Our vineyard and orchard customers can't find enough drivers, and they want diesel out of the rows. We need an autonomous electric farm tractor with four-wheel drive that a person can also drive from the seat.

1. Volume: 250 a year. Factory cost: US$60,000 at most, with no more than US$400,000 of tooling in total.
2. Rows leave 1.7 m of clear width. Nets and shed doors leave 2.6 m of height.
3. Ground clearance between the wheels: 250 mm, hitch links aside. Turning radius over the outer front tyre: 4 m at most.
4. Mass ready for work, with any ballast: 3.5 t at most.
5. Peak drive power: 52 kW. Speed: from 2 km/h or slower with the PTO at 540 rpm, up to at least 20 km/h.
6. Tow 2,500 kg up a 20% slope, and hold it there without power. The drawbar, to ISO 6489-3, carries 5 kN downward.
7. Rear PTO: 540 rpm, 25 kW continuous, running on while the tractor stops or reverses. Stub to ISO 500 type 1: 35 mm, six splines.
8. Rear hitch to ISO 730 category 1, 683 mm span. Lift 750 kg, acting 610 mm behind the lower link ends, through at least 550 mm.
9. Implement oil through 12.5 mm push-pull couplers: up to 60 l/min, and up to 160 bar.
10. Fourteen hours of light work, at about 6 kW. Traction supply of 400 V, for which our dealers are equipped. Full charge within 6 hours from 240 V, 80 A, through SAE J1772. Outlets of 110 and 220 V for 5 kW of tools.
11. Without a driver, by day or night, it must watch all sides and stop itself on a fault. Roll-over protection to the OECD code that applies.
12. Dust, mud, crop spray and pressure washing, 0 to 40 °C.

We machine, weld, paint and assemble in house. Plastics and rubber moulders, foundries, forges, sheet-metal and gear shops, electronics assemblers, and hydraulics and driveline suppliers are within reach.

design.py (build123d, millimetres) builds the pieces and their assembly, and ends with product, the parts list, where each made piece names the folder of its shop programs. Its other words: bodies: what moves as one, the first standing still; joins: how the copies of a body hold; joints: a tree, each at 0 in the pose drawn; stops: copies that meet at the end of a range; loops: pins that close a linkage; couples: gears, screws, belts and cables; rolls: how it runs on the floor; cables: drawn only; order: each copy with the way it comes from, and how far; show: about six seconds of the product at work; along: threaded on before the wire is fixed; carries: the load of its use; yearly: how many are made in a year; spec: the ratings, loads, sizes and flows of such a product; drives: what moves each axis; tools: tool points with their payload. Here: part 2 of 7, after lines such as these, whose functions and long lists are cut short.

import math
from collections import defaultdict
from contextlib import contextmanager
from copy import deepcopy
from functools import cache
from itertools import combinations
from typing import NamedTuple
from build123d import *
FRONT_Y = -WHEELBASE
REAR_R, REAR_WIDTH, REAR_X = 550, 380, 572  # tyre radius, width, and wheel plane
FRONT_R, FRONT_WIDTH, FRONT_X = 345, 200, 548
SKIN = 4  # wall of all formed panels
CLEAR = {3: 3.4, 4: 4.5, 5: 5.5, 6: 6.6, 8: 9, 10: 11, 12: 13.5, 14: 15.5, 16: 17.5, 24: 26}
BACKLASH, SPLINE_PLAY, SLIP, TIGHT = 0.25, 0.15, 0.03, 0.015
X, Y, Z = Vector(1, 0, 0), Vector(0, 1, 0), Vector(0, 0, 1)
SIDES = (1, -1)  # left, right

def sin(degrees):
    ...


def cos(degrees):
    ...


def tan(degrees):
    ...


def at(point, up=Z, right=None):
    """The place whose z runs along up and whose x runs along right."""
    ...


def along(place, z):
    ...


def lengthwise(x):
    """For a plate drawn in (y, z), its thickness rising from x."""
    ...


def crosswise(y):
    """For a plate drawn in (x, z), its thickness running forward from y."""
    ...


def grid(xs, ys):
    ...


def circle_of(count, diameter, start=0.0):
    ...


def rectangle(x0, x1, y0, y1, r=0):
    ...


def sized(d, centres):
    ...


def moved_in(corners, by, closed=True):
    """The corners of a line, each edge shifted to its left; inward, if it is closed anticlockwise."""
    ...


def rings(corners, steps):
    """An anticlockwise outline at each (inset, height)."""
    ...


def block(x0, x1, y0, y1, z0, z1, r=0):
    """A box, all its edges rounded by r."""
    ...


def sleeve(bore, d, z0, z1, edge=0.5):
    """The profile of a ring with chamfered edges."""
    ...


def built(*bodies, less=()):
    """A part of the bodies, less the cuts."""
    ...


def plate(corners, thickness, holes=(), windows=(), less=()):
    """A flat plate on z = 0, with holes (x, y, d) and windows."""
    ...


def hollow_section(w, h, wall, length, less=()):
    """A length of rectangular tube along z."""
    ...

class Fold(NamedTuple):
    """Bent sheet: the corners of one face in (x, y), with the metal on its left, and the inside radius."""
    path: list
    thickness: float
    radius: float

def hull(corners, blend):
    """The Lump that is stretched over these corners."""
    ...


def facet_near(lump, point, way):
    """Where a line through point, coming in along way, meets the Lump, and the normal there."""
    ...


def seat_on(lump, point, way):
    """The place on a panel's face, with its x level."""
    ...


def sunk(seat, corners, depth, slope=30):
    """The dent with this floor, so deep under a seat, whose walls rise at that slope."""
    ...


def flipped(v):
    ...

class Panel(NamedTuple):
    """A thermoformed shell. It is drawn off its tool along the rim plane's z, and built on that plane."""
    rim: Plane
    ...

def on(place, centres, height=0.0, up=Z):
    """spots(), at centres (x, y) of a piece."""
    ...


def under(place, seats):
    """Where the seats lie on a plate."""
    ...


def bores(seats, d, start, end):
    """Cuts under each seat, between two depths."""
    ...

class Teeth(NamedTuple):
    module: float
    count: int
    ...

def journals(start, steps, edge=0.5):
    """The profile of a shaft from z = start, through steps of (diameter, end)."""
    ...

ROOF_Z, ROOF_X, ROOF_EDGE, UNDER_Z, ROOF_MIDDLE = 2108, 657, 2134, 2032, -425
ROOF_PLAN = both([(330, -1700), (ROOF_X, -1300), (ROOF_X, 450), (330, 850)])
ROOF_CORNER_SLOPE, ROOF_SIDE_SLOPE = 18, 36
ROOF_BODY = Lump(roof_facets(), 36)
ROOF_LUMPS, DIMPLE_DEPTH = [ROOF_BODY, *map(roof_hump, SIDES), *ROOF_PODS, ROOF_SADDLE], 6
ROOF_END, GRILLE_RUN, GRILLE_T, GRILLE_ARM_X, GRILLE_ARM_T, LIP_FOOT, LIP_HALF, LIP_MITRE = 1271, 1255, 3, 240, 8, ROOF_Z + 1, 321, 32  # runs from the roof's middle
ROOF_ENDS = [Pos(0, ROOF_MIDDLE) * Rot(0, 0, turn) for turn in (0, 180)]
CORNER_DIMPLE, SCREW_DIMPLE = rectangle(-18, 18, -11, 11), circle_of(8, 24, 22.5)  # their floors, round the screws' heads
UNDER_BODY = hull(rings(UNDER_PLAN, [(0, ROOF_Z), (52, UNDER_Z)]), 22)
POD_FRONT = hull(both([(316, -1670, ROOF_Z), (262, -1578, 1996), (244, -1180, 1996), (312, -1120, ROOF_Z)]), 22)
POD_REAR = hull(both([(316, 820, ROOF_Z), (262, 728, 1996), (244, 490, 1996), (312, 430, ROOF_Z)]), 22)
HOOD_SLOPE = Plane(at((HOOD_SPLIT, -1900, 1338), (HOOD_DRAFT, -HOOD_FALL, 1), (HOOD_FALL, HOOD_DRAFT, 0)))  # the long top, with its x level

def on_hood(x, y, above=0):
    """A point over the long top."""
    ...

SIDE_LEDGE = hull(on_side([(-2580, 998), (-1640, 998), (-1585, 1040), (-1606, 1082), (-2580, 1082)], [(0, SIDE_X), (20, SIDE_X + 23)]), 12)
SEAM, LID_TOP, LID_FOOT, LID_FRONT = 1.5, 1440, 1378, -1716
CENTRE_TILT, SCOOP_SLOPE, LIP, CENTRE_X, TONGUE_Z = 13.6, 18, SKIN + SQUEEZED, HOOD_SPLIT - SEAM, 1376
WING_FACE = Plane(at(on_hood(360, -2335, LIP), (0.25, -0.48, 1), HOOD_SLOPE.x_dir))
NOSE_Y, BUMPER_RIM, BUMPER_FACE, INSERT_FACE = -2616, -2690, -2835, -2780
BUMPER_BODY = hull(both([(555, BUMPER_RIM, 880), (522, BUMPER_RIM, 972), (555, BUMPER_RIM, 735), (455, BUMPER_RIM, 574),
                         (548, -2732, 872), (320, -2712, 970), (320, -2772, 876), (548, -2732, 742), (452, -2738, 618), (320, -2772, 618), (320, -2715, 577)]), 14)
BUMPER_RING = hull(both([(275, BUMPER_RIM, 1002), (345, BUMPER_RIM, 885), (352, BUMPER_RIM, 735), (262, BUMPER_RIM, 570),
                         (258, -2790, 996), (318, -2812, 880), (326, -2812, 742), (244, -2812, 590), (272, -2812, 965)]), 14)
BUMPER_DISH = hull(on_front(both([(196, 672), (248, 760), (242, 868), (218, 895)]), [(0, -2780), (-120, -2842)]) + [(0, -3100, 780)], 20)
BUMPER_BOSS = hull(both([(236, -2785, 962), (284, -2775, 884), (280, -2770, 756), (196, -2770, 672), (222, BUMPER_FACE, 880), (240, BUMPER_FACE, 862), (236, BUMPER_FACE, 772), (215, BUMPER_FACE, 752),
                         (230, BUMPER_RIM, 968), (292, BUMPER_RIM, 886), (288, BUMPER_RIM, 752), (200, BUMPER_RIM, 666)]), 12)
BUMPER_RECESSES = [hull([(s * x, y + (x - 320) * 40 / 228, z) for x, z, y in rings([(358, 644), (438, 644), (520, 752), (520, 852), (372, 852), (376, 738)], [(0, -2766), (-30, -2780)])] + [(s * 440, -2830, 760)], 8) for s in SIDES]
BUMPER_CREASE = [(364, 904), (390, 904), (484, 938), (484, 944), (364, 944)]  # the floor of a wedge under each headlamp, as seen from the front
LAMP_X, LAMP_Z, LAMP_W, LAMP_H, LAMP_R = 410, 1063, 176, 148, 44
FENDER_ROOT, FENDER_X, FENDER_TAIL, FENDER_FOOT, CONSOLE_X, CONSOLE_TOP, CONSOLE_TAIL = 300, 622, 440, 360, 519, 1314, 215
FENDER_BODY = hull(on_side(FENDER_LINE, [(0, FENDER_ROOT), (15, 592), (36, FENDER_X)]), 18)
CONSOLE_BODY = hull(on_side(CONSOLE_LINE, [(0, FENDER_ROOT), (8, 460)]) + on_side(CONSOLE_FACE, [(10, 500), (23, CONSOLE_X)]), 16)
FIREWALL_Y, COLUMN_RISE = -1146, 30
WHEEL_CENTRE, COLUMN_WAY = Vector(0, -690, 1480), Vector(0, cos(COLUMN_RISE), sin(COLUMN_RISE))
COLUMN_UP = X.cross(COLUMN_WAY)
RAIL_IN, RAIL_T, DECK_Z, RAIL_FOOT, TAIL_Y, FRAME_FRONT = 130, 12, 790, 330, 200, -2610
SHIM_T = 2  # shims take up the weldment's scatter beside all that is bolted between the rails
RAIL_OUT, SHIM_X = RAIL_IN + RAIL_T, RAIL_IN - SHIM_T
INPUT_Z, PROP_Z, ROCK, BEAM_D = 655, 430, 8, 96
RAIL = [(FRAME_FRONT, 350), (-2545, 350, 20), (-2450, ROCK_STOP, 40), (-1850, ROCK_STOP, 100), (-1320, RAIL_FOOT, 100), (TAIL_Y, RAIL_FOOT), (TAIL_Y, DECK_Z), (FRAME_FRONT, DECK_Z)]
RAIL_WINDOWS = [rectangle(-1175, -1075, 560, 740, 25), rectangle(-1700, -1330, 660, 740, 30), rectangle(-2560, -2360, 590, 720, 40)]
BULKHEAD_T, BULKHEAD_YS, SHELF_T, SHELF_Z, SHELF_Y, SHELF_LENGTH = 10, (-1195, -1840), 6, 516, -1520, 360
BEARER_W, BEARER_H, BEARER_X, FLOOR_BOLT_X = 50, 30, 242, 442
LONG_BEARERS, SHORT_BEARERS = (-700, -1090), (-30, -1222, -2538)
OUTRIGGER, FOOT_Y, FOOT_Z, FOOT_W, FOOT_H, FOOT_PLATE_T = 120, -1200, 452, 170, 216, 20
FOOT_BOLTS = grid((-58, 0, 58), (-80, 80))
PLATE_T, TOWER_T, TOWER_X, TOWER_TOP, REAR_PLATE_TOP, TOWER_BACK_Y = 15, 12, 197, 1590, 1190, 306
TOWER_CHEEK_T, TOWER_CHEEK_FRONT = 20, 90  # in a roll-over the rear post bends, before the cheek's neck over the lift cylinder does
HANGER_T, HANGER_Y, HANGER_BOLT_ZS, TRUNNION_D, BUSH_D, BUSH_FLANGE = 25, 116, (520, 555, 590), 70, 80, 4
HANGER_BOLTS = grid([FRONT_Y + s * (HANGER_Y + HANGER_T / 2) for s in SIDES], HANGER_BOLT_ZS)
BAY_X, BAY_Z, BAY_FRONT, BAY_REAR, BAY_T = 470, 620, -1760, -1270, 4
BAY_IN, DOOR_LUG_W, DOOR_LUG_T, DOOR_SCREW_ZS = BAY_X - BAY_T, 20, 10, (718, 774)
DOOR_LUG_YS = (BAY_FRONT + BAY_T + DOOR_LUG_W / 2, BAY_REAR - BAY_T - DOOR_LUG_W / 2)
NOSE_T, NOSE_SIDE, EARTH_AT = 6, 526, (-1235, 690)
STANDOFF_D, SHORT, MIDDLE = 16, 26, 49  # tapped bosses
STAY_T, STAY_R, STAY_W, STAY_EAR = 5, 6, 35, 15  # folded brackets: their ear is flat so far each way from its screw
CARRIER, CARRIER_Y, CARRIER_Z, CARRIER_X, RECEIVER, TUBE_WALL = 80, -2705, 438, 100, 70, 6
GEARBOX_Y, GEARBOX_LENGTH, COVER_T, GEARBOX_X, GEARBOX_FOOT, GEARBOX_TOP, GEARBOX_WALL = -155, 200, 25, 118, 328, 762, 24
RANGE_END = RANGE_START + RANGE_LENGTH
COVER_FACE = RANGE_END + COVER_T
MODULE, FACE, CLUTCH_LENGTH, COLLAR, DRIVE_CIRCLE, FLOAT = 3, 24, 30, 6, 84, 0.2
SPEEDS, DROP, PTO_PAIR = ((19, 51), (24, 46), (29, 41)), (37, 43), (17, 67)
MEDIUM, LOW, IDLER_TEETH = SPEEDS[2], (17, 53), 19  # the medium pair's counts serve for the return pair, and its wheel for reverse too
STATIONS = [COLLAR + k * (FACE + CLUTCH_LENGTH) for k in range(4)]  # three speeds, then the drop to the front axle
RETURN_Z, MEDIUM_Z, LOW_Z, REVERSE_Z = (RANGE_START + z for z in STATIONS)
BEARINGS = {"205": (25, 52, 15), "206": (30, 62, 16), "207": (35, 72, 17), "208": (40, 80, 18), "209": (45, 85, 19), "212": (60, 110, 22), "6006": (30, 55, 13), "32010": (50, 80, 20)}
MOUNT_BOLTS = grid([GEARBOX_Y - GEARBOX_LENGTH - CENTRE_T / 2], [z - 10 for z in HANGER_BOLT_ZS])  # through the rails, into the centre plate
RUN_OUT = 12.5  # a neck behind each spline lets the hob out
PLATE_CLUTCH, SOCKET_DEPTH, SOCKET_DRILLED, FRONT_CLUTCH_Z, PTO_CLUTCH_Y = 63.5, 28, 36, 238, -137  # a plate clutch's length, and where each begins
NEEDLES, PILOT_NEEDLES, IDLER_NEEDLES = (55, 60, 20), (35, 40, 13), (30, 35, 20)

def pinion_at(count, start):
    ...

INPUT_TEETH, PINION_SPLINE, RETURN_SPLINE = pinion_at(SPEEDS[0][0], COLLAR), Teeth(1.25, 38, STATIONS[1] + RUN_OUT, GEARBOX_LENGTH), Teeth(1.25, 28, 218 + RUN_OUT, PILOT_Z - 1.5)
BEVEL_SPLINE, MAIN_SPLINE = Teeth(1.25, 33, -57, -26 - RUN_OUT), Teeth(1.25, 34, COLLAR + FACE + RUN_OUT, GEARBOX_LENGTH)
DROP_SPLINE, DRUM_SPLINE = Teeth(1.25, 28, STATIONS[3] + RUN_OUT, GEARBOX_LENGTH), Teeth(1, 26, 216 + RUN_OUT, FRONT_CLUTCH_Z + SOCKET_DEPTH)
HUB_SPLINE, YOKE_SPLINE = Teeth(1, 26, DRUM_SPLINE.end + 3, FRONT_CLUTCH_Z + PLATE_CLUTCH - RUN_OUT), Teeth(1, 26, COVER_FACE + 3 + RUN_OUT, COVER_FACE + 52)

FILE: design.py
# A forked bracket holds the idler's pin on both sides of the gear. The pin is shut in between its two shoulders, and its end locates the bracket in the cover.
IDLER_SEAT, IDLER_DEPTH, IDLER_TIP, IDLER_ARM, IDLER_THROAT, IDLER_THROAT_R = 28, 18, 25, 18, 37, 3
IDLER_PIN = journals(REVERSE_Z - IDLER_ARM, [(IDLER_TIP - SLIP, REVERSE_Z), (IDLER_NEEDLES[0] - SLIP, RANGE_END), (IDLER_SEAT + 0.04, RANGE_END + IDLER_DEPTH - 1)])
IDLER_BRACKET, IDLER_SCREWS = [(-44, -53, 12), (22, -14, 16), (22, 6, 16), (10, 30, 30), (10, 86, 12), (-44, 86, 12)], [(-30, -28), (-30, 50), (-4, 72)]  # from the pin
IDLER_FOOT = RANGE_END - REVERSE_Z - FACE
IDLER_BRACKET_T = IDLER_ARM + FACE + IDLER_FOOT
DRUM_R, SPEED_DRUM_R, PLATE_PACK = 53, 60, 17  # the speeds' clutches are larger than the others; each has five friction plates
DRIVE_PINS, DRIVE_D, DRIVE_REACH = circle_of(3, DRIVE_CIRCLE), 14, 12  # a clutch's hub stands in its gear on three pins
FEED_OFF, FEED_D, FEED_SEAT, FEED_RISE = 13, 10, 2, 4  # the oil pipes: off the drums, their size, their end above the shaft, and their head above the case
FEED_X, FEED_OUTLET, FEED_BOSS = DRUM_R + FEED_OFF, 10, 50

# The propeller shaft has a universal joint at each end, which a set screw keeps on its spline. It whirls at 5,000 rpm, and turns at 2,560 at most
PROP_D, PROP_WALL, YOKE_LENGTH, YOKE_SOCKET, PROP_REAR, PROP_FRONT = 60, 3, 125, 52, GEARBOX_Y - COVER_FACE - 3, FRONT_Y + 155
PINION_END = YOKE_SPLINE._replace(start=PROP_FRONT - FRONT_Y + RUN_OUT, end=PROP_FRONT - FRONT_Y + 46)


class Gear(NamedTuple):
    """With a hub it is splined, and the hub's lip bears on an inner ring; without one it runs free. A pilot is a needle track in its face."""
    teeth: Teeth
    bore: float
    length: float
    hub: float = 0
    lip: float = 0
    spline: Teeth | None = None
    pilot: float = 0

    @property
    def blank(self):
        r, tip, hub, face, mouth = self.bore / 2, self.teeth.tip, self.hub / 2, self.teeth.end, (self.pilot or self.bore) / 2
        track = [(r, PILOT_NEEDLES[2] + 1), (mouth, PILOT_NEEDLES[2] + 1)] if self.pilot else []
        back = [(hub, face), (hub, self.length - 1.5), (hub - 0.5, self.length - 1), (self.lip / 2, self.length - 1), (self.lip / 2, self.length)] if self.hub else []
        return [*track, (mouth, 0.5), (mouth + 0.5, 0), (tip - 0.5, 0), (tip, 0.5), (tip, face - 0.5), (tip - 0.5, face), *back, (r + 0.5, self.length), (r, self.length - 0.5)]


def free_gear(count, bore=NEEDLES[1]):
    return Gear(Teeth(MODULE, count, 0, FACE - FLOAT), bore, FACE - FLOAT)


PINIONS = [Gear(pinion_at(SPEEDS[k][0], 0), PINION_SPLINE.minor, end - STATIONS[k], 62, 52, PINION_SPLINE) for k, end in ((1, STATIONS[2]), (2, GEARBOX_LENGTH))]
FREE_GEARS, LOW_GEAR, IDLER_GEAR = [free_gear(wheel) for _, wheel in SPEEDS], free_gear(LOW[1]), free_gear(IDLER_TEETH, IDLER_NEEDLES[1])
DROP_GEARS = [Gear(pinion_at(count, 0), spline.minor, GEARBOX_LENGTH - STATIONS[3], 62, lip, spline) for count, lip, spline in zip(DROP, (46.6, 40), (MAIN_SPLINE, DROP_SPLINE))]
RETURN_GEAR = Gear(pinion_at(MEDIUM[1], 0), RETURN_SPLINE.minor, RETURN_Z + FACE - FLOAT - 218, 56, 50, RETURN_SPLINE, PILOT_NEEDLES[1])

# ---------------------------------------------------------------- sizes: rear axle and PTO
# One oil bath, filled to 15 under the axle, reaches through the carriers, brakes and final drives to the wheel bearings.

HOUSING_FRONT, HOUSING_REAR, HOUSING_FOOT, HOUSING_TOP, HOUSING_WALL, HOUSING_BORE = GEARBOX_Y + COVER_T, 160, 400, 737, 22, 150
HOUSING_BACK_WALL, HOUSING_PAD, CAST_STOCK, CAST_DRAFT, DIFF_X, CROWN_R, OIL_LEVEL = 25, 236, 2.5, 1.5, 74, 90, REAR_R - 15
# The differential runs in two taper roller bearings. Each carrier is screwed to a machined floor in the housing, over a pack of shims:
# the sum of the two packs sets the preload, their difference the crown wheel's backlash. A shim behind the pinion sets its depth.
CARRIER_FLOOR, CARRIER_END, CARRIER_RECESS, MESH_SHIM_T, NOSE_END, OIL_BORE = 111, 127, 192, 1, 118, 132
CARRIER_WAYS, CARRIER_SCREWS, CARRIER_SUNK, TAPER_W = circle_of(6, 114, 30), circle_of(6, 172), (14, 8.5), BEARINGS["32010"][2]
CARRIER_FLANGE, CARRIER_SOCKET, CARRIER_LENGTH = CARRIER_FLOOR + MESH_SHIM_T - DIFF_X, NOSE_END - 1 - DIFF_X, CARRIER_END - DIFF_X
DIFF_CARRIER = [(36, TAPER_W), (40, TAPER_W), (40, 0.5), (40.5, 0), (74, 0), ((HOUSING_BORE - SLIP) / 2, 1), ((HOUSING_BORE - SLIP) / 2, CARRIER_FLANGE), (CARRIER_RECESS / 2 - 0.5, CARRIER_FLANGE),
                (CARRIER_RECESS / 2 - 0.5, CARRIER_LENGTH), (76, CARRIER_LENGTH), (HOUSING_BORE / 2, CARRIER_LENGTH - 1), (HOUSING_BORE / 2, CARRIER_SOCKET), (36, CARRIER_SOCKET)]
AXLE_SCREWS, AXLE_DOWELS, AXLE_FLANGE, SPIGOT_D, SPIGOT_H = circle_of(8, 220, 22.5), circle_of(2, 222), 250, 180, 3
BRAKE_T, FINAL_T, TRUMPET_LENGTH, TRUMPET_FLANGE, HUB_X, HUB_T = 40, 70, 208, 20, 505, 25
TRUMPET_X = RAIL_OUT + BRAKE_T + FINAL_T
INNER_BEARING, OUTER_BEARING = 28, 163  # along the trumpet
TRUMPET = [(65, -SPIGOT_H), (SPIGOT_D / 2 - 1, -SPIGOT_H), (SPIGOT_D / 2 - SLIP, 1 - SPIGOT_H), (SPIGOT_D / 2 - SLIP, 0), (124, 0), (125, 1), (125, TRUMPET_FLANGE - 1), (124, TRUMPET_FLANGE), (92, TRUMPET_FLANGE), (76, 60),
           (68, TRUMPET_LENGTH - 1), (67, TRUMPET_LENGTH), (55.5, TRUMPET_LENGTH), (55, TRUMPET_LENGTH - 0.5), (55, OUTER_BEARING), (50, OUTER_BEARING), (50, INNER_BEARING + 22), (55, INNER_BEARING + 22), (55, INNER_BEARING - 3), (65, INNER_BEARING - 13)]
AXLE_SPACER = sleeve(60.2, 74, INNER_BEARING + 22, OUTER_BEARING)
AXLE_SPLINE, AXLE_THREAD, WHEEL_FACE, AXLE_FILLET, HUB_PILOT, HUB_RECESS = Teeth(1.25, 44, -32, -2), (15, 26), HUB_X - TRUMPET_X, 10, 10, 96
AXLE_STEM = journals(AXLE_SPLINE.start, [AXLE_SPLINE.step, (51.5, AXLE_THREAD[0]), (60, AXLE_THREAD[1]), (56, 30), (60 + TIGHT, OUTER_BEARING + 22), (70, WHEEL_FACE - HUB_T)], 1)[:-3]
AXLE_FLANGE_RIM = [(121, WHEEL_FACE - HUB_T), (122, WHEEL_FACE - HUB_T + 1), (122, WHEEL_FACE - 1), (121, WHEEL_FACE), (75, WHEEL_FACE), (75, WHEEL_FACE + HUB_PILOT - 1), (74, WHEEL_FACE + HUB_PILOT),
                   (HUB_RECESS / 2, WHEEL_FACE + HUB_PILOT), (HUB_RECESS / 2, WHEEL_FACE), (0, WHEEL_FACE)]
AXLE_SHAFT = [*AXLE_STEM, (35, WHEEL_FACE - HUB_T, AXLE_FILLET), *AXLE_FLANGE_RIM]
HUB_REACH, HUB_R = 130, 118  # a cast extension carries the wheel's outward dish
HUB_EXTENSION = [(76, 0), (HUB_R - 1, 0), (HUB_R, 1), (HUB_R, HUB_REACH - 1), (HUB_R - 1, HUB_REACH), (75, HUB_REACH), (75, HUB_REACH + HUB_PILOT - 1), (74, HUB_REACH + HUB_PILOT),
                 (63, HUB_REACH + HUB_PILOT), (63, HUB_REACH - 12), (75 + SLIP, HUB_REACH - 32), (75 + SLIP, 1)]
REAR_STUDS, FRONT_STUDS = circle_of(8, 203.2, 22.5), circle_of(6, 152.4)
SUN_SPLINE, SUN_START, PLANETARY = Teeth(1.25, 25, 0, 0), 18, (38.25, 76.5, 191.25)  # pitch diameters of sun, planets and ring: 17, 34 and 85 teeth of module 2.25
PTO_MODULE, PTO_GEAR_Y, PTO_NOSE_Y, PTO_END_Y = 2.5, 106, 238, 326  # along the PTO, z runs rearward from the axle
PTO_BEARINGS = (140, 205)
PTO_GROOVE_Y, PTO_GROOVE_D, PTO_GROOVE_R = PTO_END_Y - 38, 29.4, 6.8  # to ISO 500, for the locking pin of the drive shaft's yoke
PTO_SPACER = sleeve(35.2, 45, PTO_BEARINGS[0] + 17, PTO_BEARINGS[1])
PTO_SPLINE, STUB_SPLINE = Teeth(1.25, 19, PTO_CLUTCH_Y + SOCKET_DEPTH + 3, PTO_CLUTCH_Y + PLATE_CLUTCH - RUN_OUT), Teeth(1.25, 26, PTO_GEAR_Y + 0.5, PTO_BEARINGS[0])
PTO_GEAR = Gear(Teeth(PTO_MODULE, PTO_PAIR[1], 0, FACE), STUB_SPLINE.minor, PTO_BEARINGS[0] - PTO_GEAR_Y, 50, 44, STUB_SPLINE)
PTO_TEETH = Teeth(PTO_MODULE, PTO_PAIR[0], PTO_GEAR_Y, PTO_GEAR_Y + FACE)
# The pinion's shaft has a second bearing close behind its clutch, in a web that hangs from the housing's top
WEB_BEARING, WEB_Y, WEB_BORE, WEB = PTO_CLUTCH_Y + PLATE_CLUTCH, (-76, -55), 49, [(0, -85, 36), (70, 65), (-70, 65)]
WEB_SHOULDER, UNDER_WEB = WEB_BEARING + BEARINGS["6006"][2], 28  # the PTO's wheel and the differential dip so far, to pass under it
PTO_SHAFT = journals(PTO_SPLINE.start, [PTO_SPLINE.step, (21, WEB_BEARING), (30 + TIGHT, WEB_SHOULDER), (35, PTO_TEETH.start), PTO_TEETH.step, (31, 141), (25 + TIGHT, 156)])
CARTRIDGE_D, CARTRIDGE_FLANGE, CARTRIDGE_SCREWS, CAP_SCREWS = 94, 14, circle_of(6, 113, 30), circle_of(3, 65)
CARTRIDGE = [(36, 138.5), (36.5, 138), (46.5, 138), (47 - SLIP, 138.5), (47 - SLIP, HOUSING_REAR), (65, HOUSING_REAR), (65, HOUSING_REAR + CARTRIDGE_FLANGE), (45, HOUSING_REAR + CARTRIDGE_FLANGE),
             (45, PTO_NOSE_Y - 1), (44, PTO_NOSE_Y), (36.5, PTO_NOSE_Y), (36, PTO_NOSE_Y - 0.5), (36, PTO_BEARINGS[1]), (32, PTO_BEARINGS[1]), (32, PTO_BEARINGS[0] + 17), (36, PTO_BEARINGS[0] + 17)]
BEARING_CAP = [(0, 158), (22, 158), (22, 156), (26 - SLIP, 156), (26 - SLIP, HOUSING_REAR), (39, HOUSING_REAR), (39, 167.5), (38.5, 168), (0, 168)]

# Each clutch has an oil pipe of its own, from a port in the top of its case down to its collar: (x, y, the port's head, its shaft's height)
PLATE_PORT, LOCK_X = 40, 12  # along a plate clutch; where the differential lock's collar begins
SPEED_FEEDS = [(SPEED_DRUM_R + FEED_OFF, GEARBOX_Y - z - FACE - CLUTCH_LENGTH / 2, GEARBOX_TOP + FEED_RISE, REAR_R) for z in STATIONS[:3]]
RANGE_FEEDS = [(FEED_X, GEARBOX_Y - z - FACE - CLUTCH_LENGTH / 2, GEARBOX_TOP + FEED_RISE, INPUT_Z if z == RETURN_Z else REAR_R) for z in (RETURN_Z, MEDIUM_Z, LOW_Z, REVERSE_Z)]
RANGE_FEEDS += [(-FEED_X, GEARBOX_Y - FRONT_CLUTCH_Z - PLATE_PORT, GEARBOX_TOP + FEED_RISE, PROP_Z)]
HOUSING_FEEDS = [(LOCK_X + CLUTCH_LENGTH / 2, FEED_X, HOUSING_TOP + FEED_RISE, REAR_R), (FEED_X, PTO_CLUTCH_Y + PLATE_PORT, HOUSING_TOP + FEED_RISE, INPUT_Z)]
SPEED_SENSOR_AT = (-29, 0, HOUSING_TOP + FEED_RISE)  # over the crown wheel's rim
BATH_PORTS, BREATHER_AT = [(-85, 445), (85, 620)], (55, 700)  # in the centre housing's back: the shift pump's suction and return

# ---------------------------------------------------------------- sizes: wheels


class Rim(NamedTuple):
    """A drop-centre rim: half of its line on the tyre's side, as (radius, width), from the well over the bead seat to the flange."""
    line: list
    thickness: float

    @property
    def bore(self):
        return self.line[0][0] - self.thickness


REAR_RIM = Rim([(282, 62), (303, 86), (307, 148), (330, 154), (333, 168)], 4)  # W12 x 24
FRONT_RIM = Rim([(183, 26), (201, 42), (203, 76), (219, 80), (221, 92)], 3)  # W6 x 16
RIM_LUG_W, RIM_LUG_T, RIM_LUG_FOOT, RIM_LUG_R, RIM_BOLTS = 104, 12, 56, 226, circle_of(4, 500, 45)
REAR_DISH, FRONT_DISH, FRONT_HUB_X, VALVE_HOLE = HUB_X + HUB_REACH - REAR_X - RIM_LUG_T / 2, 34, 585, 11.5
REAR_DISC = Fold([(75.3, 0), (196, 0), (222, REAR_DISH), (274, REAR_DISH)], 10, 20)
REAR_DISC_SIDE, REAR_DISC_CORNER = 220, 100  # it is trimmed to a rounded square, whose corners lie on the rim's lugs
FRONT_DISC = Fold([(44.3, 0), (100, 0), (132, FRONT_DISH), (FRONT_RIM.bore, FRONT_DISH)], 5, 10)

# ---------------------------------------------------------------- sizes: steering

KINGPIN_X, RACK_Y, RACK_DROP, RACK_END, ARM, LOCK = 430, -85, 100, 270, 135, 54
TIE_LENGTH = math.hypot(KINGPIN_X - RACK_END, ARM + RACK_Y)
RACK_TRAVEL = KINGPIN_X + ARM * sin(LOCK) - math.sqrt(TIE_LENGTH**2 - (ARM * cos(LOCK) + RACK_Y) ** 2) - RACK_END
HUB_DROP, HALF_SHAFT_BEVEL, HUB_BEVEL = PROP_Z - FRONT_R, (20, 32), (22, 44)  # pitch radii
PIN_D, PIN_PLAY, LUG_T, EYE_T, EYE_GAP, LUG_REACH = 25, 0.2, 15, 20, 21, 50
CLEVIS_W = 2 * LUG_T + EYE_GAP
# Each tie rod eye has a sealed, greased bush on a hardened pin. The nut clamps the fork's upper jaw to the pin's shoulder, so only the bush turns.
TIE_PIN_D, TIE_NUT, TIE_EYE_R, TIE_EYES = 22, 16, 24, [(s * TIE_LENGTH / 2, 0) for s in SIDES]
TIE_THREAD, TIE_NIPPLES = (CLEVIS_W - 1, CLEVIS_W + 24), [at((x, -TIE_EYE_R, EYE_T / 2), -Y) for x, _ in TIE_EYES]
TIE_PIN = journals(-7, [(30, -0.3), (TIE_PIN_D - SLIP, LUG_T + EYE_GAP), (TIE_NUT - 0.1, TIE_THREAD[0] - 5), (13, TIE_THREAD[0]), (TIE_NUT, TIE_THREAD[1])], 0.8)


def pin_thread(grip):
    return grip + 5.3, grip + 26


def pin_profile(grip):
    """Its nut seats on the shoulder, and leaves the fork unclamped."""
    start, end = pin_thread(grip)
    return journals(-7, [(35, 0), (PIN_D - PIN_PLAY, grip + 0.3), (16, start), (20, end)], 1)


# ---------------------------------------------------------------- sizes: hitch, category 1 to ISO 730
# Links and cylinders hang on balls. Each link swings 100 either way at its end, as its stabiliser is set.
# Top and lower links converge toward the front, so an implement's tail rises as it is lifted.

LINK_SPAN, LINK_LENGTH, LINK_H, LINK_T, LIFT_ARM, LINK_RISE, LINK_RANGE = 683, 750, 80, 30, 330, 4, (-14, 36)
LINK_PIVOT, LIFT_TOP, TOP_PIVOT = Vector(235, 130, 385), Vector(205, TAIL_Y + PLATE_T + LUG_REACH, 1150), Vector(0, TAIL_Y + PLATE_T + LUG_REACH, 800)
BALL_D, BALL_W, BALL_GAP, EYE_R, EYE_NECK, BALL_END = 54, 45, 46, 36, 45, 55
FORK_W, LINK_SPREAD = BALL_GAP + 2 * LUG_T, LINK_SPAN / 2 - LINK_PIVOT.X
LINK_SPLAY = math.degrees(math.atan2(LINK_SPREAD, LINK_LENGTH))  # pivot, lift eye and ball lie in one upright plane, so the load does not roll the link
LINK_KNEE, LINK_CRANK, LINK_BEND_R, LINK_TAIL = 370, 30, 60, 75  # from its knee the bar runs straight back inside the tyre, and is cranked out behind it
CRANK_OFFSET = LINK_SPREAD - LINK_KNEE * tan(LINK_SPLAY)
CRANK_START = LINK_LENGTH - BALL_END - LINK_TAIL - CRANK_OFFSET / tan(LINK_CRANK)
LINK_RUNS = (LINK_KNEE / cos(LINK_SPLAY) - EYE_NECK, CRANK_START - LINK_KNEE, CRANK_OFFSET / sin(LINK_CRANK), LINK_TAIL)  # along the bar, from corner to corner
STAY_X, STAY_ARM, STAY_REACH, STAY_TRAVEL = 350, 240, 28, 15  # the stabiliser's anchor, in line with the link's pivot; its lug on the link
PIVOT_GRIP, BRACKET_X, BRACKET_FOOT = STAY_X - LINK_PIVOT.X + FORK_W, STAY_X + FORK_W / 2 + 4, RAIL_FOOT + 5


def on_link(run, up=0.0, out=0.0, rise=LINK_RISE):
    """A point of the left link, above or beside the middle of its bar."""
    run, x = run - out * sin(LINK_SPLAY), run * tan(LINK_SPLAY) + out * cos(LINK_SPLAY)
    return LINK_PIVOT + Vector(x, run * cos(rise) - up * sin(rise), run * sin(rise) + up * cos(rise))


def lift_pin(rise):
    return on_link(LIFT_ARM, LINK_H / 2 + EYE_NECK, rise=rise)


LIFT_LENGTH, LIFT_LONGEST, LIFT_SHORTEST = ((lift_pin(rise) - LIFT_TOP).length for rise in (LINK_RISE, *LINK_RANGE))
STAY_ANCHOR, STAY_PIN = Vector(STAY_X, LINK_PIVOT.Y, LINK_PIVOT.Z), on_link(STAY_ARM, out=LINK_T / 2 + STAY_REACH)
STAY_LENGTH = (STAY_PIN - STAY_ANCHOR).length
TOP_LENGTH, TOP_TRAVEL, BARREL_D, CYLINDER_BORE, ROD_D, BORE_START, PISTON = 600, 100, 62, 50, 28, 70, 30
DRAWBAR_T, DRAWBAR_BOLTS, DRAWBAR_EYE = 40, (-50, 255), 680
DRAWBAR_Z = RAIL_FOOT - DRAWBAR_T  # to ISO 6489-3: its top lies 220 under the PTO, its eye 354 behind the stub
BRACKET_T, TOP_DROOP, SHIELD_Y = 25, 18, PTO_GROOVE_Y + 80  # to ISO 500, the master shield ends 80 behind the stub's locking groove
TOP_WAY = Vector(0, cos(TOP_DROOP), -sin(TOP_DROOP))
PTO_SHIELD = Fold([(135, 480), (135, 690), (-135, 690), (-135, 480)], 4, 6)

# ---------------------------------------------------------------- sizes: battery

PACK_X, PACK_FRONT, PACK_REAR, PACK_WALL, SKID_T, PACK_RIM_Z, PACK_RIM_T, GASKET_T, GASKET_STOP = 492, -2500, -1260, 3, 10, 1107, 6, 3, 2
PACK_Z, PACK_LID_Z = DECK_Z + SKID_T, PACK_RIM_Z + PACK_RIM_T + GASKET_STOP
PACK_TOP = PACK_LID_Z + PACK_WALL
PACK_TUB = Fold([(PACK_FRONT, PACK_RIM_Z), (PACK_FRONT, PACK_Z), (PACK_REAR, PACK_Z), (PACK_REAR, PACK_RIM_Z)], PACK_WALL, 5)
SKID_X, SKID_W, COLD_SCREWS = 200, 140, grid((-200, 200), (-2440, -1950, -1460))
STRAP_W, STRAP_PAST = 32, 24  # each module is bolted through the cold plate and the floor, into steel straps that are welded under the tub
PACK_BOLTS, PLUG_Z, PLUG_REACH, PLUG_DROP, LINER_T = grid((-BEARER_X, BEARER_X), SHORT_BEARERS[1:]), 870, 36, 36, 3
TRACTION_XS, BRANCH_XS, SIGNAL_X, COOLANT_XS = (-55, 55), (-105, 105), 0, (-440, -390)  # all that leaves the pack is unplugged at its back
PACK_FLANGE, PACK_LAND, GLAND_HOLE = 20, 11, 25.5  # the lid's screws stand outside the walls, and outside the gasket's land
PACK_SCREWS = [*grid([s * (PACK_X + PACK_LAND) for s in SIDES], range(-2480, -1279, 200)), *grid(range(-400, 401, 200), (PACK_FRONT - PACK_LAND, PACK_REAR + PACK_LAND))]
POWER_SEATS, SIGNAL_SEATS, COOLANT_SEATS = ([at((x, PACK_REAR, PLUG_Z), Y, -Z) for x in xs] for xs in (TRACTION_XS + BRANCH_XS, [SIGNAL_X], COOLANT_XS))
COLD_T, MODULE_W, MODULE_L, MODULE_H, MODULE_FOOT, MODULE_PITCH, BUSBAR_SPAN, POLE_H = 12, 440, 200, 268, 15, 208, 88, 7
COLD_Z = PACK_Z + PACK_WALL + COLD_T
MODULE_PLACES = [at((s * (MODULE_W / 2 + 12), -2362 + k * MODULE_PITCH, COLD_Z), Z, X * s) for s in SIDES for k in range(5)]
MODULE_SCREWS = [(MODULE_W / 2 - 18, MODULE_L / 2 - 18), (MODULE_W / 2 - 18, 18 - MODULE_L / 2), (18 - MODULE_W / 2, 0)]
MODULE_SEATS = [seat for place in MODULE_PLACES for seat in on(place, MODULE_SCREWS, MODULE_FOOT)]
MODULE_BOLTS = [(round(x), round(y)) for x, y in under(Location(), MODULE_SEATS)]
POLES = grid([BUSBAR_SPAN / 2 - 12 - MODULE_W / 2], [s * (MODULE_PITCH - BUSBAR_SPAN) / 2 for s in SIDES])
SIDE_SCREWS = [*grid((-2450, -2010), (984, 1096)), (-1420, 984), (-1520, 1096)]
PACK_COVER_SCREWS = [(-2440, 852), (-1850, 852), (-1330, 893)]
# Three bows and two stays, welded on the pack's lid, carry the top of the hood
BOW_X, BOW_SCREW_X, LID_BOW_YS, CENTRE_BOW_Y = 150, 116, (-1285, -1430), -1679
LID_BOW, CENTRE_BOW = (Fold([(BOW_X, PACK_TOP), (BOW_X, top - SKIN), (-BOW_X, top - SKIN), (-BOW_X, PACK_TOP)], STAY_T, STAY_R) for top in (LID_TOP, TONGUE_Z))
BOW_SCREWS, APRON_SCREWS, APRON_SEAT = grid((-BOW_SCREW_X, BOW_SCREW_X), [0]), grid([0], (-32, 32)), at(on_hood(358, -2372), HOOD_SLOPE.z_dir, Z)

# ---------------------------------------------------------------- sizes: platform, posts and roof frame

FLOOR_T, FLOOR_X, FLOOR_REAR, STEP_Z, STEP_X, STEP_FOOT, STEP_FRONT, STEP_REAR = 4, 490, 55, 530, 600, 370, -1108, -667
FLOOR_TOP, WALL_X = DECK_Z + FLOOR_T, FENDER_ROOT - FLOOR_T
FLOOR_BOLTS = [*grid((-FLOOR_BOLT_X, FLOOR_BOLT_X), LONG_BEARERS), *grid((-BEARER_X, BEARER_X), LONG_BEARERS + SHORT_BEARERS[:1])]
STEP = Fold([(FLOOR_X - 3, DECK_Z), (FLOOR_X - 3, STEP_Z - 3), (STEP_X - 3, STEP_Z - 3), (STEP_X - 3, STEP_FOOT)], 3, 5)
SEAT_Z, SEAT_Y, SEAT_BOX_X, SEAT_BOLTS = 905, -190, 190, grid((-120, 120), (-140, 140))
SEAT_BOX = Fold([(10, FLOOR_TOP), (10, SEAT_Z), (-430, SEAT_Z), (-430, FLOOR_TOP)], 6, 8)
STEP_Y = (STEP_FRONT + STEP_REAR) / 2
TREAD_D, TREAD_HOLES = 14, grid((515, 545, 575), [STEP_Y + 36 * k for k in range(-5, 6)])  # they grip the boot, and let mud through
STEP_GUSSET_YS, WALL_RIB_YS = (STEP_Y + 159, STEP_Y - 159), (-400, -80)
MAINS_HOLES = [(218, 1150, 40), (-218, 1120, 30), (-218, 1190, 30)]  # in the firewall, behind the charge inlet and the outlets
COOLER_X, COOLER_SLOTS = RAIL_OUT + MIDDLE, [(-640, -525 + 12 * k, 478 + 38 * k) for k in range(5)]  # the oil cooler's back; in the side wall, each slot's ends and foot
# The oil tank lies under the left floor, and holds 35 litres
TANK_BACK_T, TANK_T, TANK_Y, TANK_FOOT, TANK_TOP = 6, 3, 153, 345, 770
TANK_IN, TANK_OUT = RAIL_OUT + TANK_BACK_T, FLOOR_X - STEP.thickness - SHORT
TANK_WRAP = Fold([(STEP_Y - TANK_Y, TANK_TOP), (STEP_Y - TANK_Y, TANK_FOOT), (STEP_Y + TANK_Y, TANK_FOOT)], TANK_T, 5)
TANK_BOLTS, SUCTION_HOLE, FILLER_AT = grid([STEP_Y + s * (TANK_Y + 22) for s in SIDES], (380, 530)), (-990, 400, 56), (390, -810)
TANK_STUBS, DRAIN_SEAT, TANK_PORT = [at((COOLER_X + 28, STEP_Y + TANK_Y, 570), Y), at((200, STEP_Y - TANK_Y, 610), -Y)], at((200, STEP_Y, TANK_FOOT), -Z), 25
WALL_HOLES = [(100, 1260, 30), (250, 1180, 20)]
FENDER_SCREWS, CONSOLE_SCREWS = [(280, 1150), (-120, 1150), (-470, 945), (-600, 450)], [(-470, 1100), (-340, 1240), (-160, 1240)]
# Each fender and console is screwed to a subframe: a strap behind its face, on ribs that are welded to the side wall
STRAP_T, STRAP_HALF, RIB_T, RIB_HALF = 6, 16, 8, 32
FENDER_STRAP = [(300, 1150), (-202, 1150), (-340, 1095), (-600, 785), (-600, 425)]
CONSOLE_STRAP = [(-140, 1240), (-340, 1240), (-483, 1086)]
FENDER_RIBS, CONSOLE_RIBS = ((0, 0.16), (0, 0.92), (2, 0.6), (3, 0.96)), ((0, 0.55), (1, 0.72))  # which run of the strap, and how far along it

STEERING_SEAT, PEDESTAL_X, PEDESTAL_Y = WHEEL_CENTRE - COLUMN_WAY * 420, 105, -920
PEDESTAL_KNEE, PEDESTAL_TOP = STEERING_SEAT + COLUMN_UP * ((STEERING_SEAT.Y - PEDESTAL_Y) / sin(COLUMN_RISE)), STEERING_SEAT + COLUMN_UP * 85
PEDESTAL = Fold([(PEDESTAL_Y, FLOOR_TOP), (PEDESTAL_Y, PEDESTAL_KNEE.Z), (PEDESTAL_TOP.Y, PEDESTAL_TOP.Z)], 8, 10)
STEERING_SCREWS, WHEEL_D, DASH_SCREWS = grid((-62, 62), (-35, 35)), 356, grid((-228, 228), (1060, 1340))
POST_W, POST_LEAN, FRONT_POST, REAR_POST, POST_WALL, HEAD_BOLT_Z, POST_OVER = 50, 6.5, 90, 100, 5, 1978, 26
FRONT_HEAD, REAR_HEAD = Vector(540, -1030, HEAD_BOLT_Z), Vector(TOWER_X + TOWER_CHEEK_T + POST_W / 2, 324, HEAD_BOLT_Z)
POST_WAY = Vector(0, sin(POST_LEAN), cos(POST_LEAN))
FRONT_POST_LENGTH, REAR_POST_LENGTH, REAR_POST_BOLTS = (HEAD_BOLT_Z - FOOT_Z - FOOT_H / 2) / cos(POST_LEAN), 770, (450, 715)
POST_GUSSET_T = 25
FOOT_BOLT = 24  # grade 10.9: it shears at 212 kN, and a rear post bends when its upper bolt carries 87
POST_SLEEVE, FOOT_SLEEVE, BEAM_SLEEVE = (25, 4), (35, 5), (20, 3)  # diameter and wall; they keep the bolts from crushing the tubes
HEAD_T, HEAD_GAP, HEAD_WIDTH, HEAD_LEG, HEAD_BOLTS = 8, 50.4, 120, 82, (-27, 27)
POST_HEAD = Fold([(HEAD_GAP / 2 + HEAD_T, -HEAD_LEG), (HEAD_GAP / 2 + HEAD_T, 0), (-HEAD_GAP / 2 - HEAD_T, 0), (-HEAD_GAP / 2 - HEAD_T, -HEAD_LEG)], HEAD_T, 10)
ROOF_DECK_Z, ROOF_DECK_T, BEAM_X, BEAM_W, BEAM_H, RUNNER_X = UNDER_Z + SKIN, 4, 572, 100, 50, 445
ROOF_DECK_TOP = ROOF_DECK_Z + ROOF_DECK_T
ROOF_BOLTS = [(s * head.X, head.Y + dy) for head in (FRONT_HEAD, REAR_HEAD) for s in SIDES for dy in HEAD_BOLTS]
UNDERSIDE_SCREWS = [*grid((-535, 535), (-800, -350, 150)), *grid((-400, 400), (-1370, 520))]
RUNNER_W, RUNNER_H, RUNNER_WALL, BEAM_WALL, RUNNER_Y = 80, 40, 3, 4, -1416
BEAM_TOP = ROOF_DECK_TOP + BEAM_H
RUNNER_TOP = BEAM_TOP + RUNNER_H
ROOF_CABLE_HOLES, SPACER_D = [(-REAR_HEAD.X, 410), (-480, -1120)], 28
POST_INSIDE, VESA_75 = POST_W / 2 - FRONT_HEAD.X, grid((-37.5, 37.5), (-37.5, 37.5))
SCREEN_YAW, SCREEN_TILT, SCREEN_ROLL, SCREEN_BACK = 27, 11, 4, Vector(-352, -946, 1882)
SCREEN_PLACE = Pos(SCREEN_BACK) * Rot(0, 0, -SCREEN_YAW) * at((0, 0, 0), (0, cos(SCREEN_TILT), -sin(SCREEN_TILT)), -X) * Rot(0, 0, SCREEN_ROLL)
MOUNT_BALL, MOUNT_NECK, MOUNT_REACH, MOUNT_T, MOUNT_DROP, MOUNT_SCREWS = 38, 16, 42, 5, 70, grid((-27, 27), [0])
MOUNT_PLACE = at(flipped(FRONT_HEAD) - POST_WAY * MOUNT_DROP + X * (POST_W / 2), X, POST_WAY.cross(X))
POST_BALL, SCREEN_BALL = along(MOUNT_PLACE, MOUNT_REACH).position, along(SCREEN_PLACE, -MOUNT_REACH).position
ARM_WAY = SCREEN_BALL - POST_BALL
ARM_PLACE = at(POST_BALL, ARM_WAY, ARM_WAY.cross(Plane(SCREEN_PLACE).z_dir))
GRAB_D, GRAB_R, GRAB_REACH, GRAB_LENGTH = 16, 28, 42, 215
LEVER_X, LEVER_Z = -673, 600


class Unit(NamedTuple):
    """A bought box that stands on a flange, with a screw at each of its corners, or at two."""
    w: float
    length: float
    h: float
    places: list
    fins: bool = False

    @property
    def holes(self):
        corners = grid((14 - self.w / 2, self.w / 2 - 14), (-self.length / 2 - 11, self.length / 2 + 11))
        return corners if self.w > 150 else corners[::3]


UNIT_FOOT = 6


def feet(*units):
    return [seat for unit in units for place in unit.places for seat in on(place, unit.holes, UNIT_FOOT)]


# Electrical and hydraulic units
BAY_FLOOR, SHELF_TOP, BAY_MIDDLE = BAY_Z + BAY_T, SHELF_Z + SHELF_T, 305
INVERTER = Unit(220, 270, 130, [at((-RAIL_OUT, STEP_Y, 640), -X, Z)], True)
CHILLER = Unit(220, 260, 130, [at((STEP.thickness - FLOOR_X, STEP_Y, 660), X, Z)])
OIL_COOLER = Unit(260, 220, 50, [at((COOLER_X, -540, 570), X, Z)])
SHIFT_BLOCK = Unit(200, 110, 70, [at((0, TAIL_Y, 915), -Y)])
RISER_SEATS = [at((FLOOR_X, seat.position.Y, seat.position.Z), X) for seat in feet(CHILLER)]
POWER_PACK = Unit(190, 290, 30, [at((0, SHELF_Y, SHELF_TOP))])
CHARGER = Unit(260, 220, 125, [at((BAY_MIDDLE, -1412, BAY_FLOOR))])
CHARGER_PORTS = [at((-CHARGER.w / 2, s * 62, 66), -X) for s in SIDES]  # coolant in and out
CONVERTER = Unit(230, 110, 80, [at((BAY_MIDDLE, -1660, BAY_FLOOR))], True)
EXPORTER = Unit(260, 220, 110, [at((-BAY_MIDDLE, -1412, BAY_FLOOR))], True)
SMALL_BATTERY = Unit(230, 110, 150, [at((-BAY_MIDDLE, -1660, BAY_FLOOR))])
CONTACTOR = Unit(66, 66, 80, [at((s * 110, -1356, COLD_Z)) for s in SIDES])
FUSE, PRECHARGE, MONITOR = (Unit(w, 66, h, [at((x, -1356, COLD_Z))]) for w, h, x in ((110, 50, 240), (60, 40, 370), (150, 45, -290)))
BRANCH_FUSES = Unit(110, 66, 50, [at((0, -1356, COLD_Z))])
RADIATOR = Unit(260, 250, 45, [at((0, NOSE_Y, 790), -Y)])
COOLANT_PUMP = Unit(80, 90, 62, [at((290, NOSE_Y, 800), -Y)])
COMPUTER = Unit(420, 280, 90, [at((0, -720, ROOF_DECK_TOP))], True)
RADIO = Unit(140, 120, 45, [at((170, -1172, ROOF_DECK_TOP))], True)
ANTENNA = Unit(90, 70, 20, [at((0, y, ROOF_DECK_TOP)) for y in (-1170, 545)])
VALVE_BANK = Unit(300, 170, 70, [at((0, TOWER_BACK_Y, 1390), Y, -X)])
CONTROLLER = Unit(180, 130, 60, [at((30, TOWER_BACK_Y - TOWER_T, 1385), -Y)])
JUNCTION = Unit(70, 110, 40, [at((-150, TOWER_BACK_Y - TOWER_T, 1400), -Y)])
NOSE_JUNCTION = JUNCTION._replace(places=[at((-215, FRAME_FRONT, 940), Y, Z)])
FILTER = Unit(90, 60, 30, [at((RAIL_OUT, -250, 640), X, Z)])
BRAKE_PEDAL, PEDAL = (Unit(70, 110, 22, [at((x, -968, FLOOR_TOP)) for x in xs]) for xs in ((-330, -220), [240]))
MASTER_PORT = Vector(0, -67, 37)  # on a brake pedal
HAND_LEVER = Unit(60, 48, 66, [at((LEVER_X, -1190, LEVER_Z + 8))])
CONTROLLER_PLAN = rectangle(-CONTROLLER.w / 2, CONTROLLER.w / 2, -CONTROLLER.length / 2, CONTROLLER.length / 2)
CONTROLLER_BODY, CONTROLLER_FLANGE = hull(rings(CONTROLLER_PLAN, [(0, 0), (3, CONTROLLER.h)]), 8), [(*p, 8) for p in moved_in(CONTROLLER_PLAN, -22)]
CONTROLLER_COVER, CONTROLLER_SCREWS = Panel(Plane.XY, [CONTROLLER_BODY], flange=CONTROLLER_FLANGE), [*grid((-101, -29, 29, 101), (-76, 76)), (-101, 0), (101, 0)]
GLAND_SEATS = [at(*facet_near(CONTROLLER_BODY, (x, 0, 30), Y)) for x in (-58, 0, 58)]  # in its underside: supply and bus, controls, valves
BOARD_W, BOARD_L, BOARD_T, BOARD_LIFT, BOARD_HOLES = 160, 100, 1.6, 8, grid((-75, 75), (-45, 45))
BOARD_PLUGS = grid((-58, 0, 56), [-34])


class Fitting(NamedTuple):
    """A bought lamp, sensor or control. Two screws hold it from behind its panel, and its lead runs between them."""
    w: float
    h: float
    depth: float
    places: list
    port: float = 9

    @property
    def holes(self):
        return [(s * (self.w / 2 - 12), 0) for s in SIDES]


def mirrored(place):
    plane = Plane(place)
    return at(flipped(plane.origin), flipped(plane.z_dir), flipped(plane.x_dir))


def pairs(places):
    return [*places, *map(mirrored, places)]


def fore_and_aft(x, y):
    """A point in the roof's front half, and its like in the rear half."""
    return [(x, y), (x, 2 * ROOF_MIDDLE - y)]


def on_pods(x, z=2052):
    return [seat_on(POD_FRONT, (x, 0, z), Y), seat_on(POD_REAR, (x, 0, z), -Y)]


def on_eaves(ys):
    return [seat_on(UNDER_BODY, (0, y, 2072), -X) for y in ys]


POD_PLACES, WINDOW_T, POD_LAMP_AT = on_pods(0), 3, grid((-200, 200), [12])
WORK_LAMP = Fitting(64, 60, 22, pairs(on_eaves((-860, 140))))
POD_LAMP = Fitting(66, 72, 8, [seat for pod in POD_PLACES for seat in on(pod, POD_LAMP_AT)])
DEPTH_CAMERA, CAMERA_EYES = Fitting(190, 40, 26, [pod * at((0, 12, -SKIN), -Z) for pod in POD_PLACES]), grid((-56, 0, 56), [0])  # inside the pod, behind its window
DOME_LAMP = Fitting(80, 50, 8, [at((0, -460, 1996), -Z)])
POD_SCREWS = [*grid(range(-225, 226, 75), [-46]), *grid((-252, 252), [-20]), *grid((-266, 266), [34])]
CAMERA = Fitting(52, 36, 22, pairs(on_eaves((-700, -20))))
SIGNAL_STRIP = Fitting(300, 40, 12, pairs([seat_on(UNDER_BODY, (0, y, 2064), -X) for _, y in fore_and_aft(0, -1430)]))
SIDE_STRIP = Fitting(290, 24, 8, pairs([seat_on(SIDE_LEDGE, (0, y, 1040), -X) for y in (-2390, -2090, -1790)]))
MARKER_STRIP = SIDE_STRIP._replace(places=pairs([seat_on(CONSOLE_BODY, (0, 40, 1250), -X)]))
NOSE_LIGHT = Fitting(230, 18, 8, [at((0, INSERT_FACE + 4, 1041), -Y)])
NOSE_SENSOR = Fitting(44, 40, 8, pairs([at((212, INSERT_FACE, 1041), -Y)]))
TAIL_LAMP = Fitting(190, 56, 14, pairs([seat_on(FENDER_BODY, (470, 0, 1130), -Y)]))
JOYSTICK, STOP_BUTTON, PTO_KNOB, PARKING_BUTTON, HITCH_LEVER, KEY_SWITCH = (Fitting(w, w, h, [mirrored(seat_on(CONSOLE_BODY, (x, y, 0), -Z))]) for w, h, x, y in (
    (92, 14, 362, -428), (56, 8, 445, -177), (48, 8, 437, -448), (48, 8, 468, -392), (60, 8, 455, -325), (50, 8, 455, -70)))
CONTROLS = {"Stop button": STOP_BUTTON, "Pto knob": PTO_KNOB, "Parking button": PARKING_BUTTON, "Hitch lever": HITCH_LEVER, "Key switch": KEY_SWITCH}
HANDLE_LENGTH, HANDLE_FOOT, HANDLE_BRACKET_T, HANDLE_SEAT = 260, 10, 10, seat_on(CONSOLE_BODY, (440, -180, 0), -Z)
HANDLE_SCREWS = [(s * (HANDLE_LENGTH / 2 - 16), 0) for s in SIDES]
JOYSTICK_SEAT, JOYSTICK_SCREWS = JOYSTICK.places[0], grid((-31, 31), (-31, 31))
HANDLE_REACH, JOYSTICK_REACH = (round((abs(along(seat, -SKIN - HANDLE_BRACKET_T).position.X) - FENDER_ROOT) / Plane(seat).z_dir.Z, 2) for seat in (HANDLE_SEAT, JOYSTICK_SEAT))
CHARGE_INLET = Fitting(96, 72, 28, [at((x, -1093, z), Y, Z) for x, z, _ in MAINS_HOLES[:1]], 44)
OUTLET = Fitting(62, 62, 22, [at((x, -1093, z), Y, Z) for x, z, _ in MAINS_HOLES[1:]], 22)
PACK_VENT = Fitting(104, 84, 16, [at((s * 260, PACK_FRONT, 1000), -Y) for s in SIDES], 60)
SERVICE_PLUG = Fitting(130, 56, 24, [at((0, PACK_FRONT, 1062), -Y)], 40)
WING_PLATE_SEAT, WING_PLATE = WING_FACE.location, [(-58, 12, 4), (42, 12, 4), (42, 84, 8), (-2, 116, 8), (-36, 116, 4)]
WING_PLATE_SCREWS, LAMP_SCREWS, TRIM_T = [(-46, 22), (32, 22), (32, 78), (-28, 106)], [(-35, 0), (35, 0)], 2
LAMP_PLACES = [at((s * LAMP_X, NOSE_Y, LAMP_Z), -Y) for s in SIDES]


def leaning(lump, foot, normal, up=Z, depth=0):
    """The seat on the Lump, or in a dimple, of a standoff that stands square to it, from a foot that faces up, and the standoff's length."""
    point, normal = facet_near(lump, foot, -Vector(normal))
    return at(point - normal * depth, normal, up), round((point - Vector(foot)).length - depth - SKIN, 2)


CORNER_OUT = (Vector(*ROOF_PLAN[1]) - Vector(*ROOF_PLAN[0])).cross(Z).normalized()
CORNER_FEET = [Vector(*ROOF_PLAN[0], RUNNER_TOP) - CORNER_OUT * 122 + Z.cross(CORNER_OUT) * run for run in (300, 362)]
CORNER_SEATS = [leaning(ROOF_BODY, (x, y, RUNNER_TOP), Vector(CORNER_OUT.X, way * CORNER_OUT.Y) * sin(ROOF_CORNER_SLOPE) + Z * cos(ROOF_CORNER_SLOPE), depth=DIMPLE_DEPTH) for foot in CORNER_FEET for (x, y), way in zip(fore_and_aft(foot.X, foot.Y), SIDES)]
EAVE_SEATS = [leaning(ROOF_BODY, (561, head.Y + dy, BEAM_TOP), (sin(ROOF_SIDE_SLOPE), 0, cos(ROOF_SIDE_SLOPE))) for head, dys in ((FRONT_HEAD, (34, -20)), (REAR_HEAD, (-34, -4))) for dy in dys]
ROOF = Panel(Plane.XY.offset(ROOF_Z), ROOF_LUMPS, open_past=[Plane(end * crosswise(-ROOF_END)) for end in ROOF_ENDS], crease=22, basins=[sunk(along(seat, DIMPLE_DEPTH), CORNER_DIMPLE, DIMPLE_DEPTH) for seat in pairs([seat for seat, _ in CORNER_SEATS])])


def stay_fold(height, slope=0):
    """A folded bracket: its ear lies on y = 0, at that slope to the plate on which its leg stands, that far below the screw."""
    knee = STAY_EAR + (STAY_R + STAY_T) * tan(45 + slope / 2)
    leg = height + knee * sin(slope)
    return Fold([(knee - leg * sin(slope), -leg * cos(slope)), (knee, 0), (-STAY_EAR, 0)], STAY_T, STAY_R)


def bumper_stay(x, z):
    """The seat of a screw that shows at (x, z), and the stay that reaches it from the nose plate."""
    point, normal = facet_near(BUMPER_BODY, (x, 0, z), Y)
    point -= normal * DIMPLE_DEPTH
    return at(point, normal, -Y), stay_fold(NOSE_Y - (point - normal * SKIN).Y, normal.get_angle(-Y))


def bumper_crease(s):
    seat = Plane(seat_on(BUMPER_BODY, (s * BUMPER_CREASE[0][0], 0, BUMPER_CREASE[0][1]), Y))
    corners = [seat.to_local_coords(facet_near(BUMPER_BODY, (s * x, 0, z), Y)[0]) for x, z in BUMPER_CREASE[::s]]
    return sunk(seat.location, [(p.X, p.Y) for p in corners], DIMPLE_DEPTH)


BUMPER_STAYS = [bumper_stay(505, 896), bumper_stay(398, 600)]
BUMPER_DIMPLES = [sunk(along(seat, DIMPLE_DEPTH), SCREW_DIMPLE, DIMPLE_DEPTH) for seat in pairs([seat for seat, _ in BUMPER_STAYS])]
BUMPER = Panel(Plane(crosswise(BUMPER_RIM)), [BUMPER_BODY, BUMPER_RING], [BUMPER_DISH, *BUMPER_RECESSES, *BUMPER_DIMPLES, *map(bumper_crease, SIDES)], raised=[BUMPER_BOSS])
HOOD_STAY = stay_fold(along(APRON_SEAT, -SKIN).position.Z - PACK_TOP, HOOD_SLOPE.z_dir.get_angle(Z))
INSERT_STAY = stay_fold(NOSE_Y - INSERT_FACE - SKIN)
BUMPER_BOW_X, BUMPER_BOW_ZS, PUMP_HOSE_ZS = 214, (766, 868), (800, 828)
BUMPER_BOW = Fold([(-BUMPER_BOW_X, NOSE_Y), (-BUMPER_BOW_X, BUMPER_FACE + SKIN), (BUMPER_BOW_X, BUMPER_FACE + SKIN), (BUMPER_BOW_X, NOSE_Y)], STAY_T, STAY_R)

# ---------------------------------------------------------------- the list of pieces

PIECES = {}
PLATE, SHEET, GEAR_STEEL, SHAFT_STEEL, IRON = "structural steel S355", "mild steel S235", "case-hardening steel 16MnCr5", "alloy steel 42CrMo4", "cast iron"
BLACK, DARK, LIGHT, TEAL, TRIM = "#1b1c1f paint", "#33373d paint", "#cfcdc6 paint", "#15566b plastic", "#22242a plastic"
LIGHT_SKIN = "#cfcdc6 plastic"


def title(make):
    return make.__name__.removeprefix("make_").replace("_", " ").capitalize()


def made(material, finish="steel", **more):
    def enter(make):
        PIECES[title(make)] = {"folder": make.__name__.removeprefix("make_"), "material": material, "finish": finish, **more}
        return cache(make)
    return enter


def bought(name, kg, finish="steel", material="steel", **more):
    def enter(make):
        PIECES[title(make)] = {"bought": name, "grams": round(kg * 1000), "finish": finish, "material": material, **more}
        return cache(make)
    return enter


# ---------------------------------------------------------------- made: frame


@made(PLATE, BLACK)
def make_rail():
    bolts = [(y, REAR_R + z) for y, z in AXLE_SCREWS] + HANGER_BOLTS + MOUNT_BOLTS
    holes = [(0, REAR_R, HOUSING_BORE + 4), SUCTION_HOLE, *sized(CLEAR[12], bolts), *sized(10, TANK_BOLTS), *sized(6, [EARTH_AT, *under(lengthwise(0), feet(FILTER, INVERTER))])]
    return plate(RAIL, RAIL_T, holes, RAIL_WINDOWS)


@made(SHEET, "zinc steel")
def make_axle_shim():
    r = AXLE_FLANGE / 2
    return plate(rectangle(-r, r, -r, r, r), SHIM_T, [(0, 0, HOUSING_BORE + 4), *sized(CLEAR[14], AXLE_SCREWS)])


@made(SHEET, "zinc steel")
def make_bolt_shim():
    rises = [z - HANGER_BOLT_ZS[1] for z in HANGER_BOLT_ZS]
    return plate(rectangle(-HANGER_T / 2, HANGER_T / 2, rises[0] - 14, rises[-1] + 14, 3), SHIM_T, sized(CLEAR[12], grid([0], rises)))


@made(PLATE, BLACK)
def make_bulkhead():
    return plate(rectangle(-RAIL_IN, RAIL_IN, 506, DECK_Z), BULKHEAD_T, windows=[rectangle(-90, 90, 570, 750, 30)])


@made(SHEET, BLACK)
def make_shelf():
    holes = sized(6, POWER_PACK.holes)
    return plate(rectangle(-RAIL_IN, RAIL_IN, -SHELF_LENGTH / 2, SHELF_LENGTH / 2), SHELF_T, holes, [rectangle(-55, 55, -100, 100, 20)])


def bearer(*bolt_xs):
    seats = [at((0, BEARER_H / 2, x - RAIL_OUT), Y) for x in bolt_xs]
    return built(block(-BEARER_W / 2, BEARER_W / 2, -BEARER_H / 2, BEARER_H / 2, 0, bolt_xs[-1] - RAIL_OUT + 25), less=bores(seats, 12, 0, BEARER_H))


@made(SHEET, BLACK)
def make_long_bearer():
    return bearer(BEARER_X, FLOOR_BOLT_X)


@made(SHEET, BLACK)
def make_short_bearer():
    return bearer(BEARER_X)


@made(PLATE, DARK)
def make_outrigger():
    return hollow_section(OUTRIGGER, OUTRIGGER, TUBE_WALL, -POST_INSIDE - FOOT_PLATE_T - RAIL_OUT)


FOOT_OUTLINE = rectangle(-FOOT_W / 2, FOOT_W / 2, -FOOT_H / 2, FOOT_H / 2, 12)


@made(PLATE, DARK)
def make_foot_plate():
    return plate(FOOT_OUTLINE, FOOT_PLATE_T, [(0, 0, 25), *sized(14, FOOT_BOLTS)])


@made(SHEET, BLACK)
def make_side_bay():
    """The bay's floor; turned over, it serves on the right."""
    return plate(rectangle(RAIL_OUT, BAY_IN, BAY_FRONT, BAY_REAR), BAY_T, sized(CLEAR[6], under(Location(), feet(CHARGER, CONVERTER))))


@made(SHEET, BLACK)
def make_bay_end():
    return plate(rectangle(RAIL_OUT, BAY_IN, BAY_FLOOR, DECK_Z), BAY_T, windows=[rectangle(170, 380, 665, 760, 15)])


@made(SHEET, BLACK)
def make_bay_door():
    return plate(rectangle(BAY_FRONT, BAY_REAR, BAY_Z, DECK_Z - 2, 4), BAY_T, sized(CLEAR[6], grid(DOOR_LUG_YS, DOOR_SCREW_ZS)))
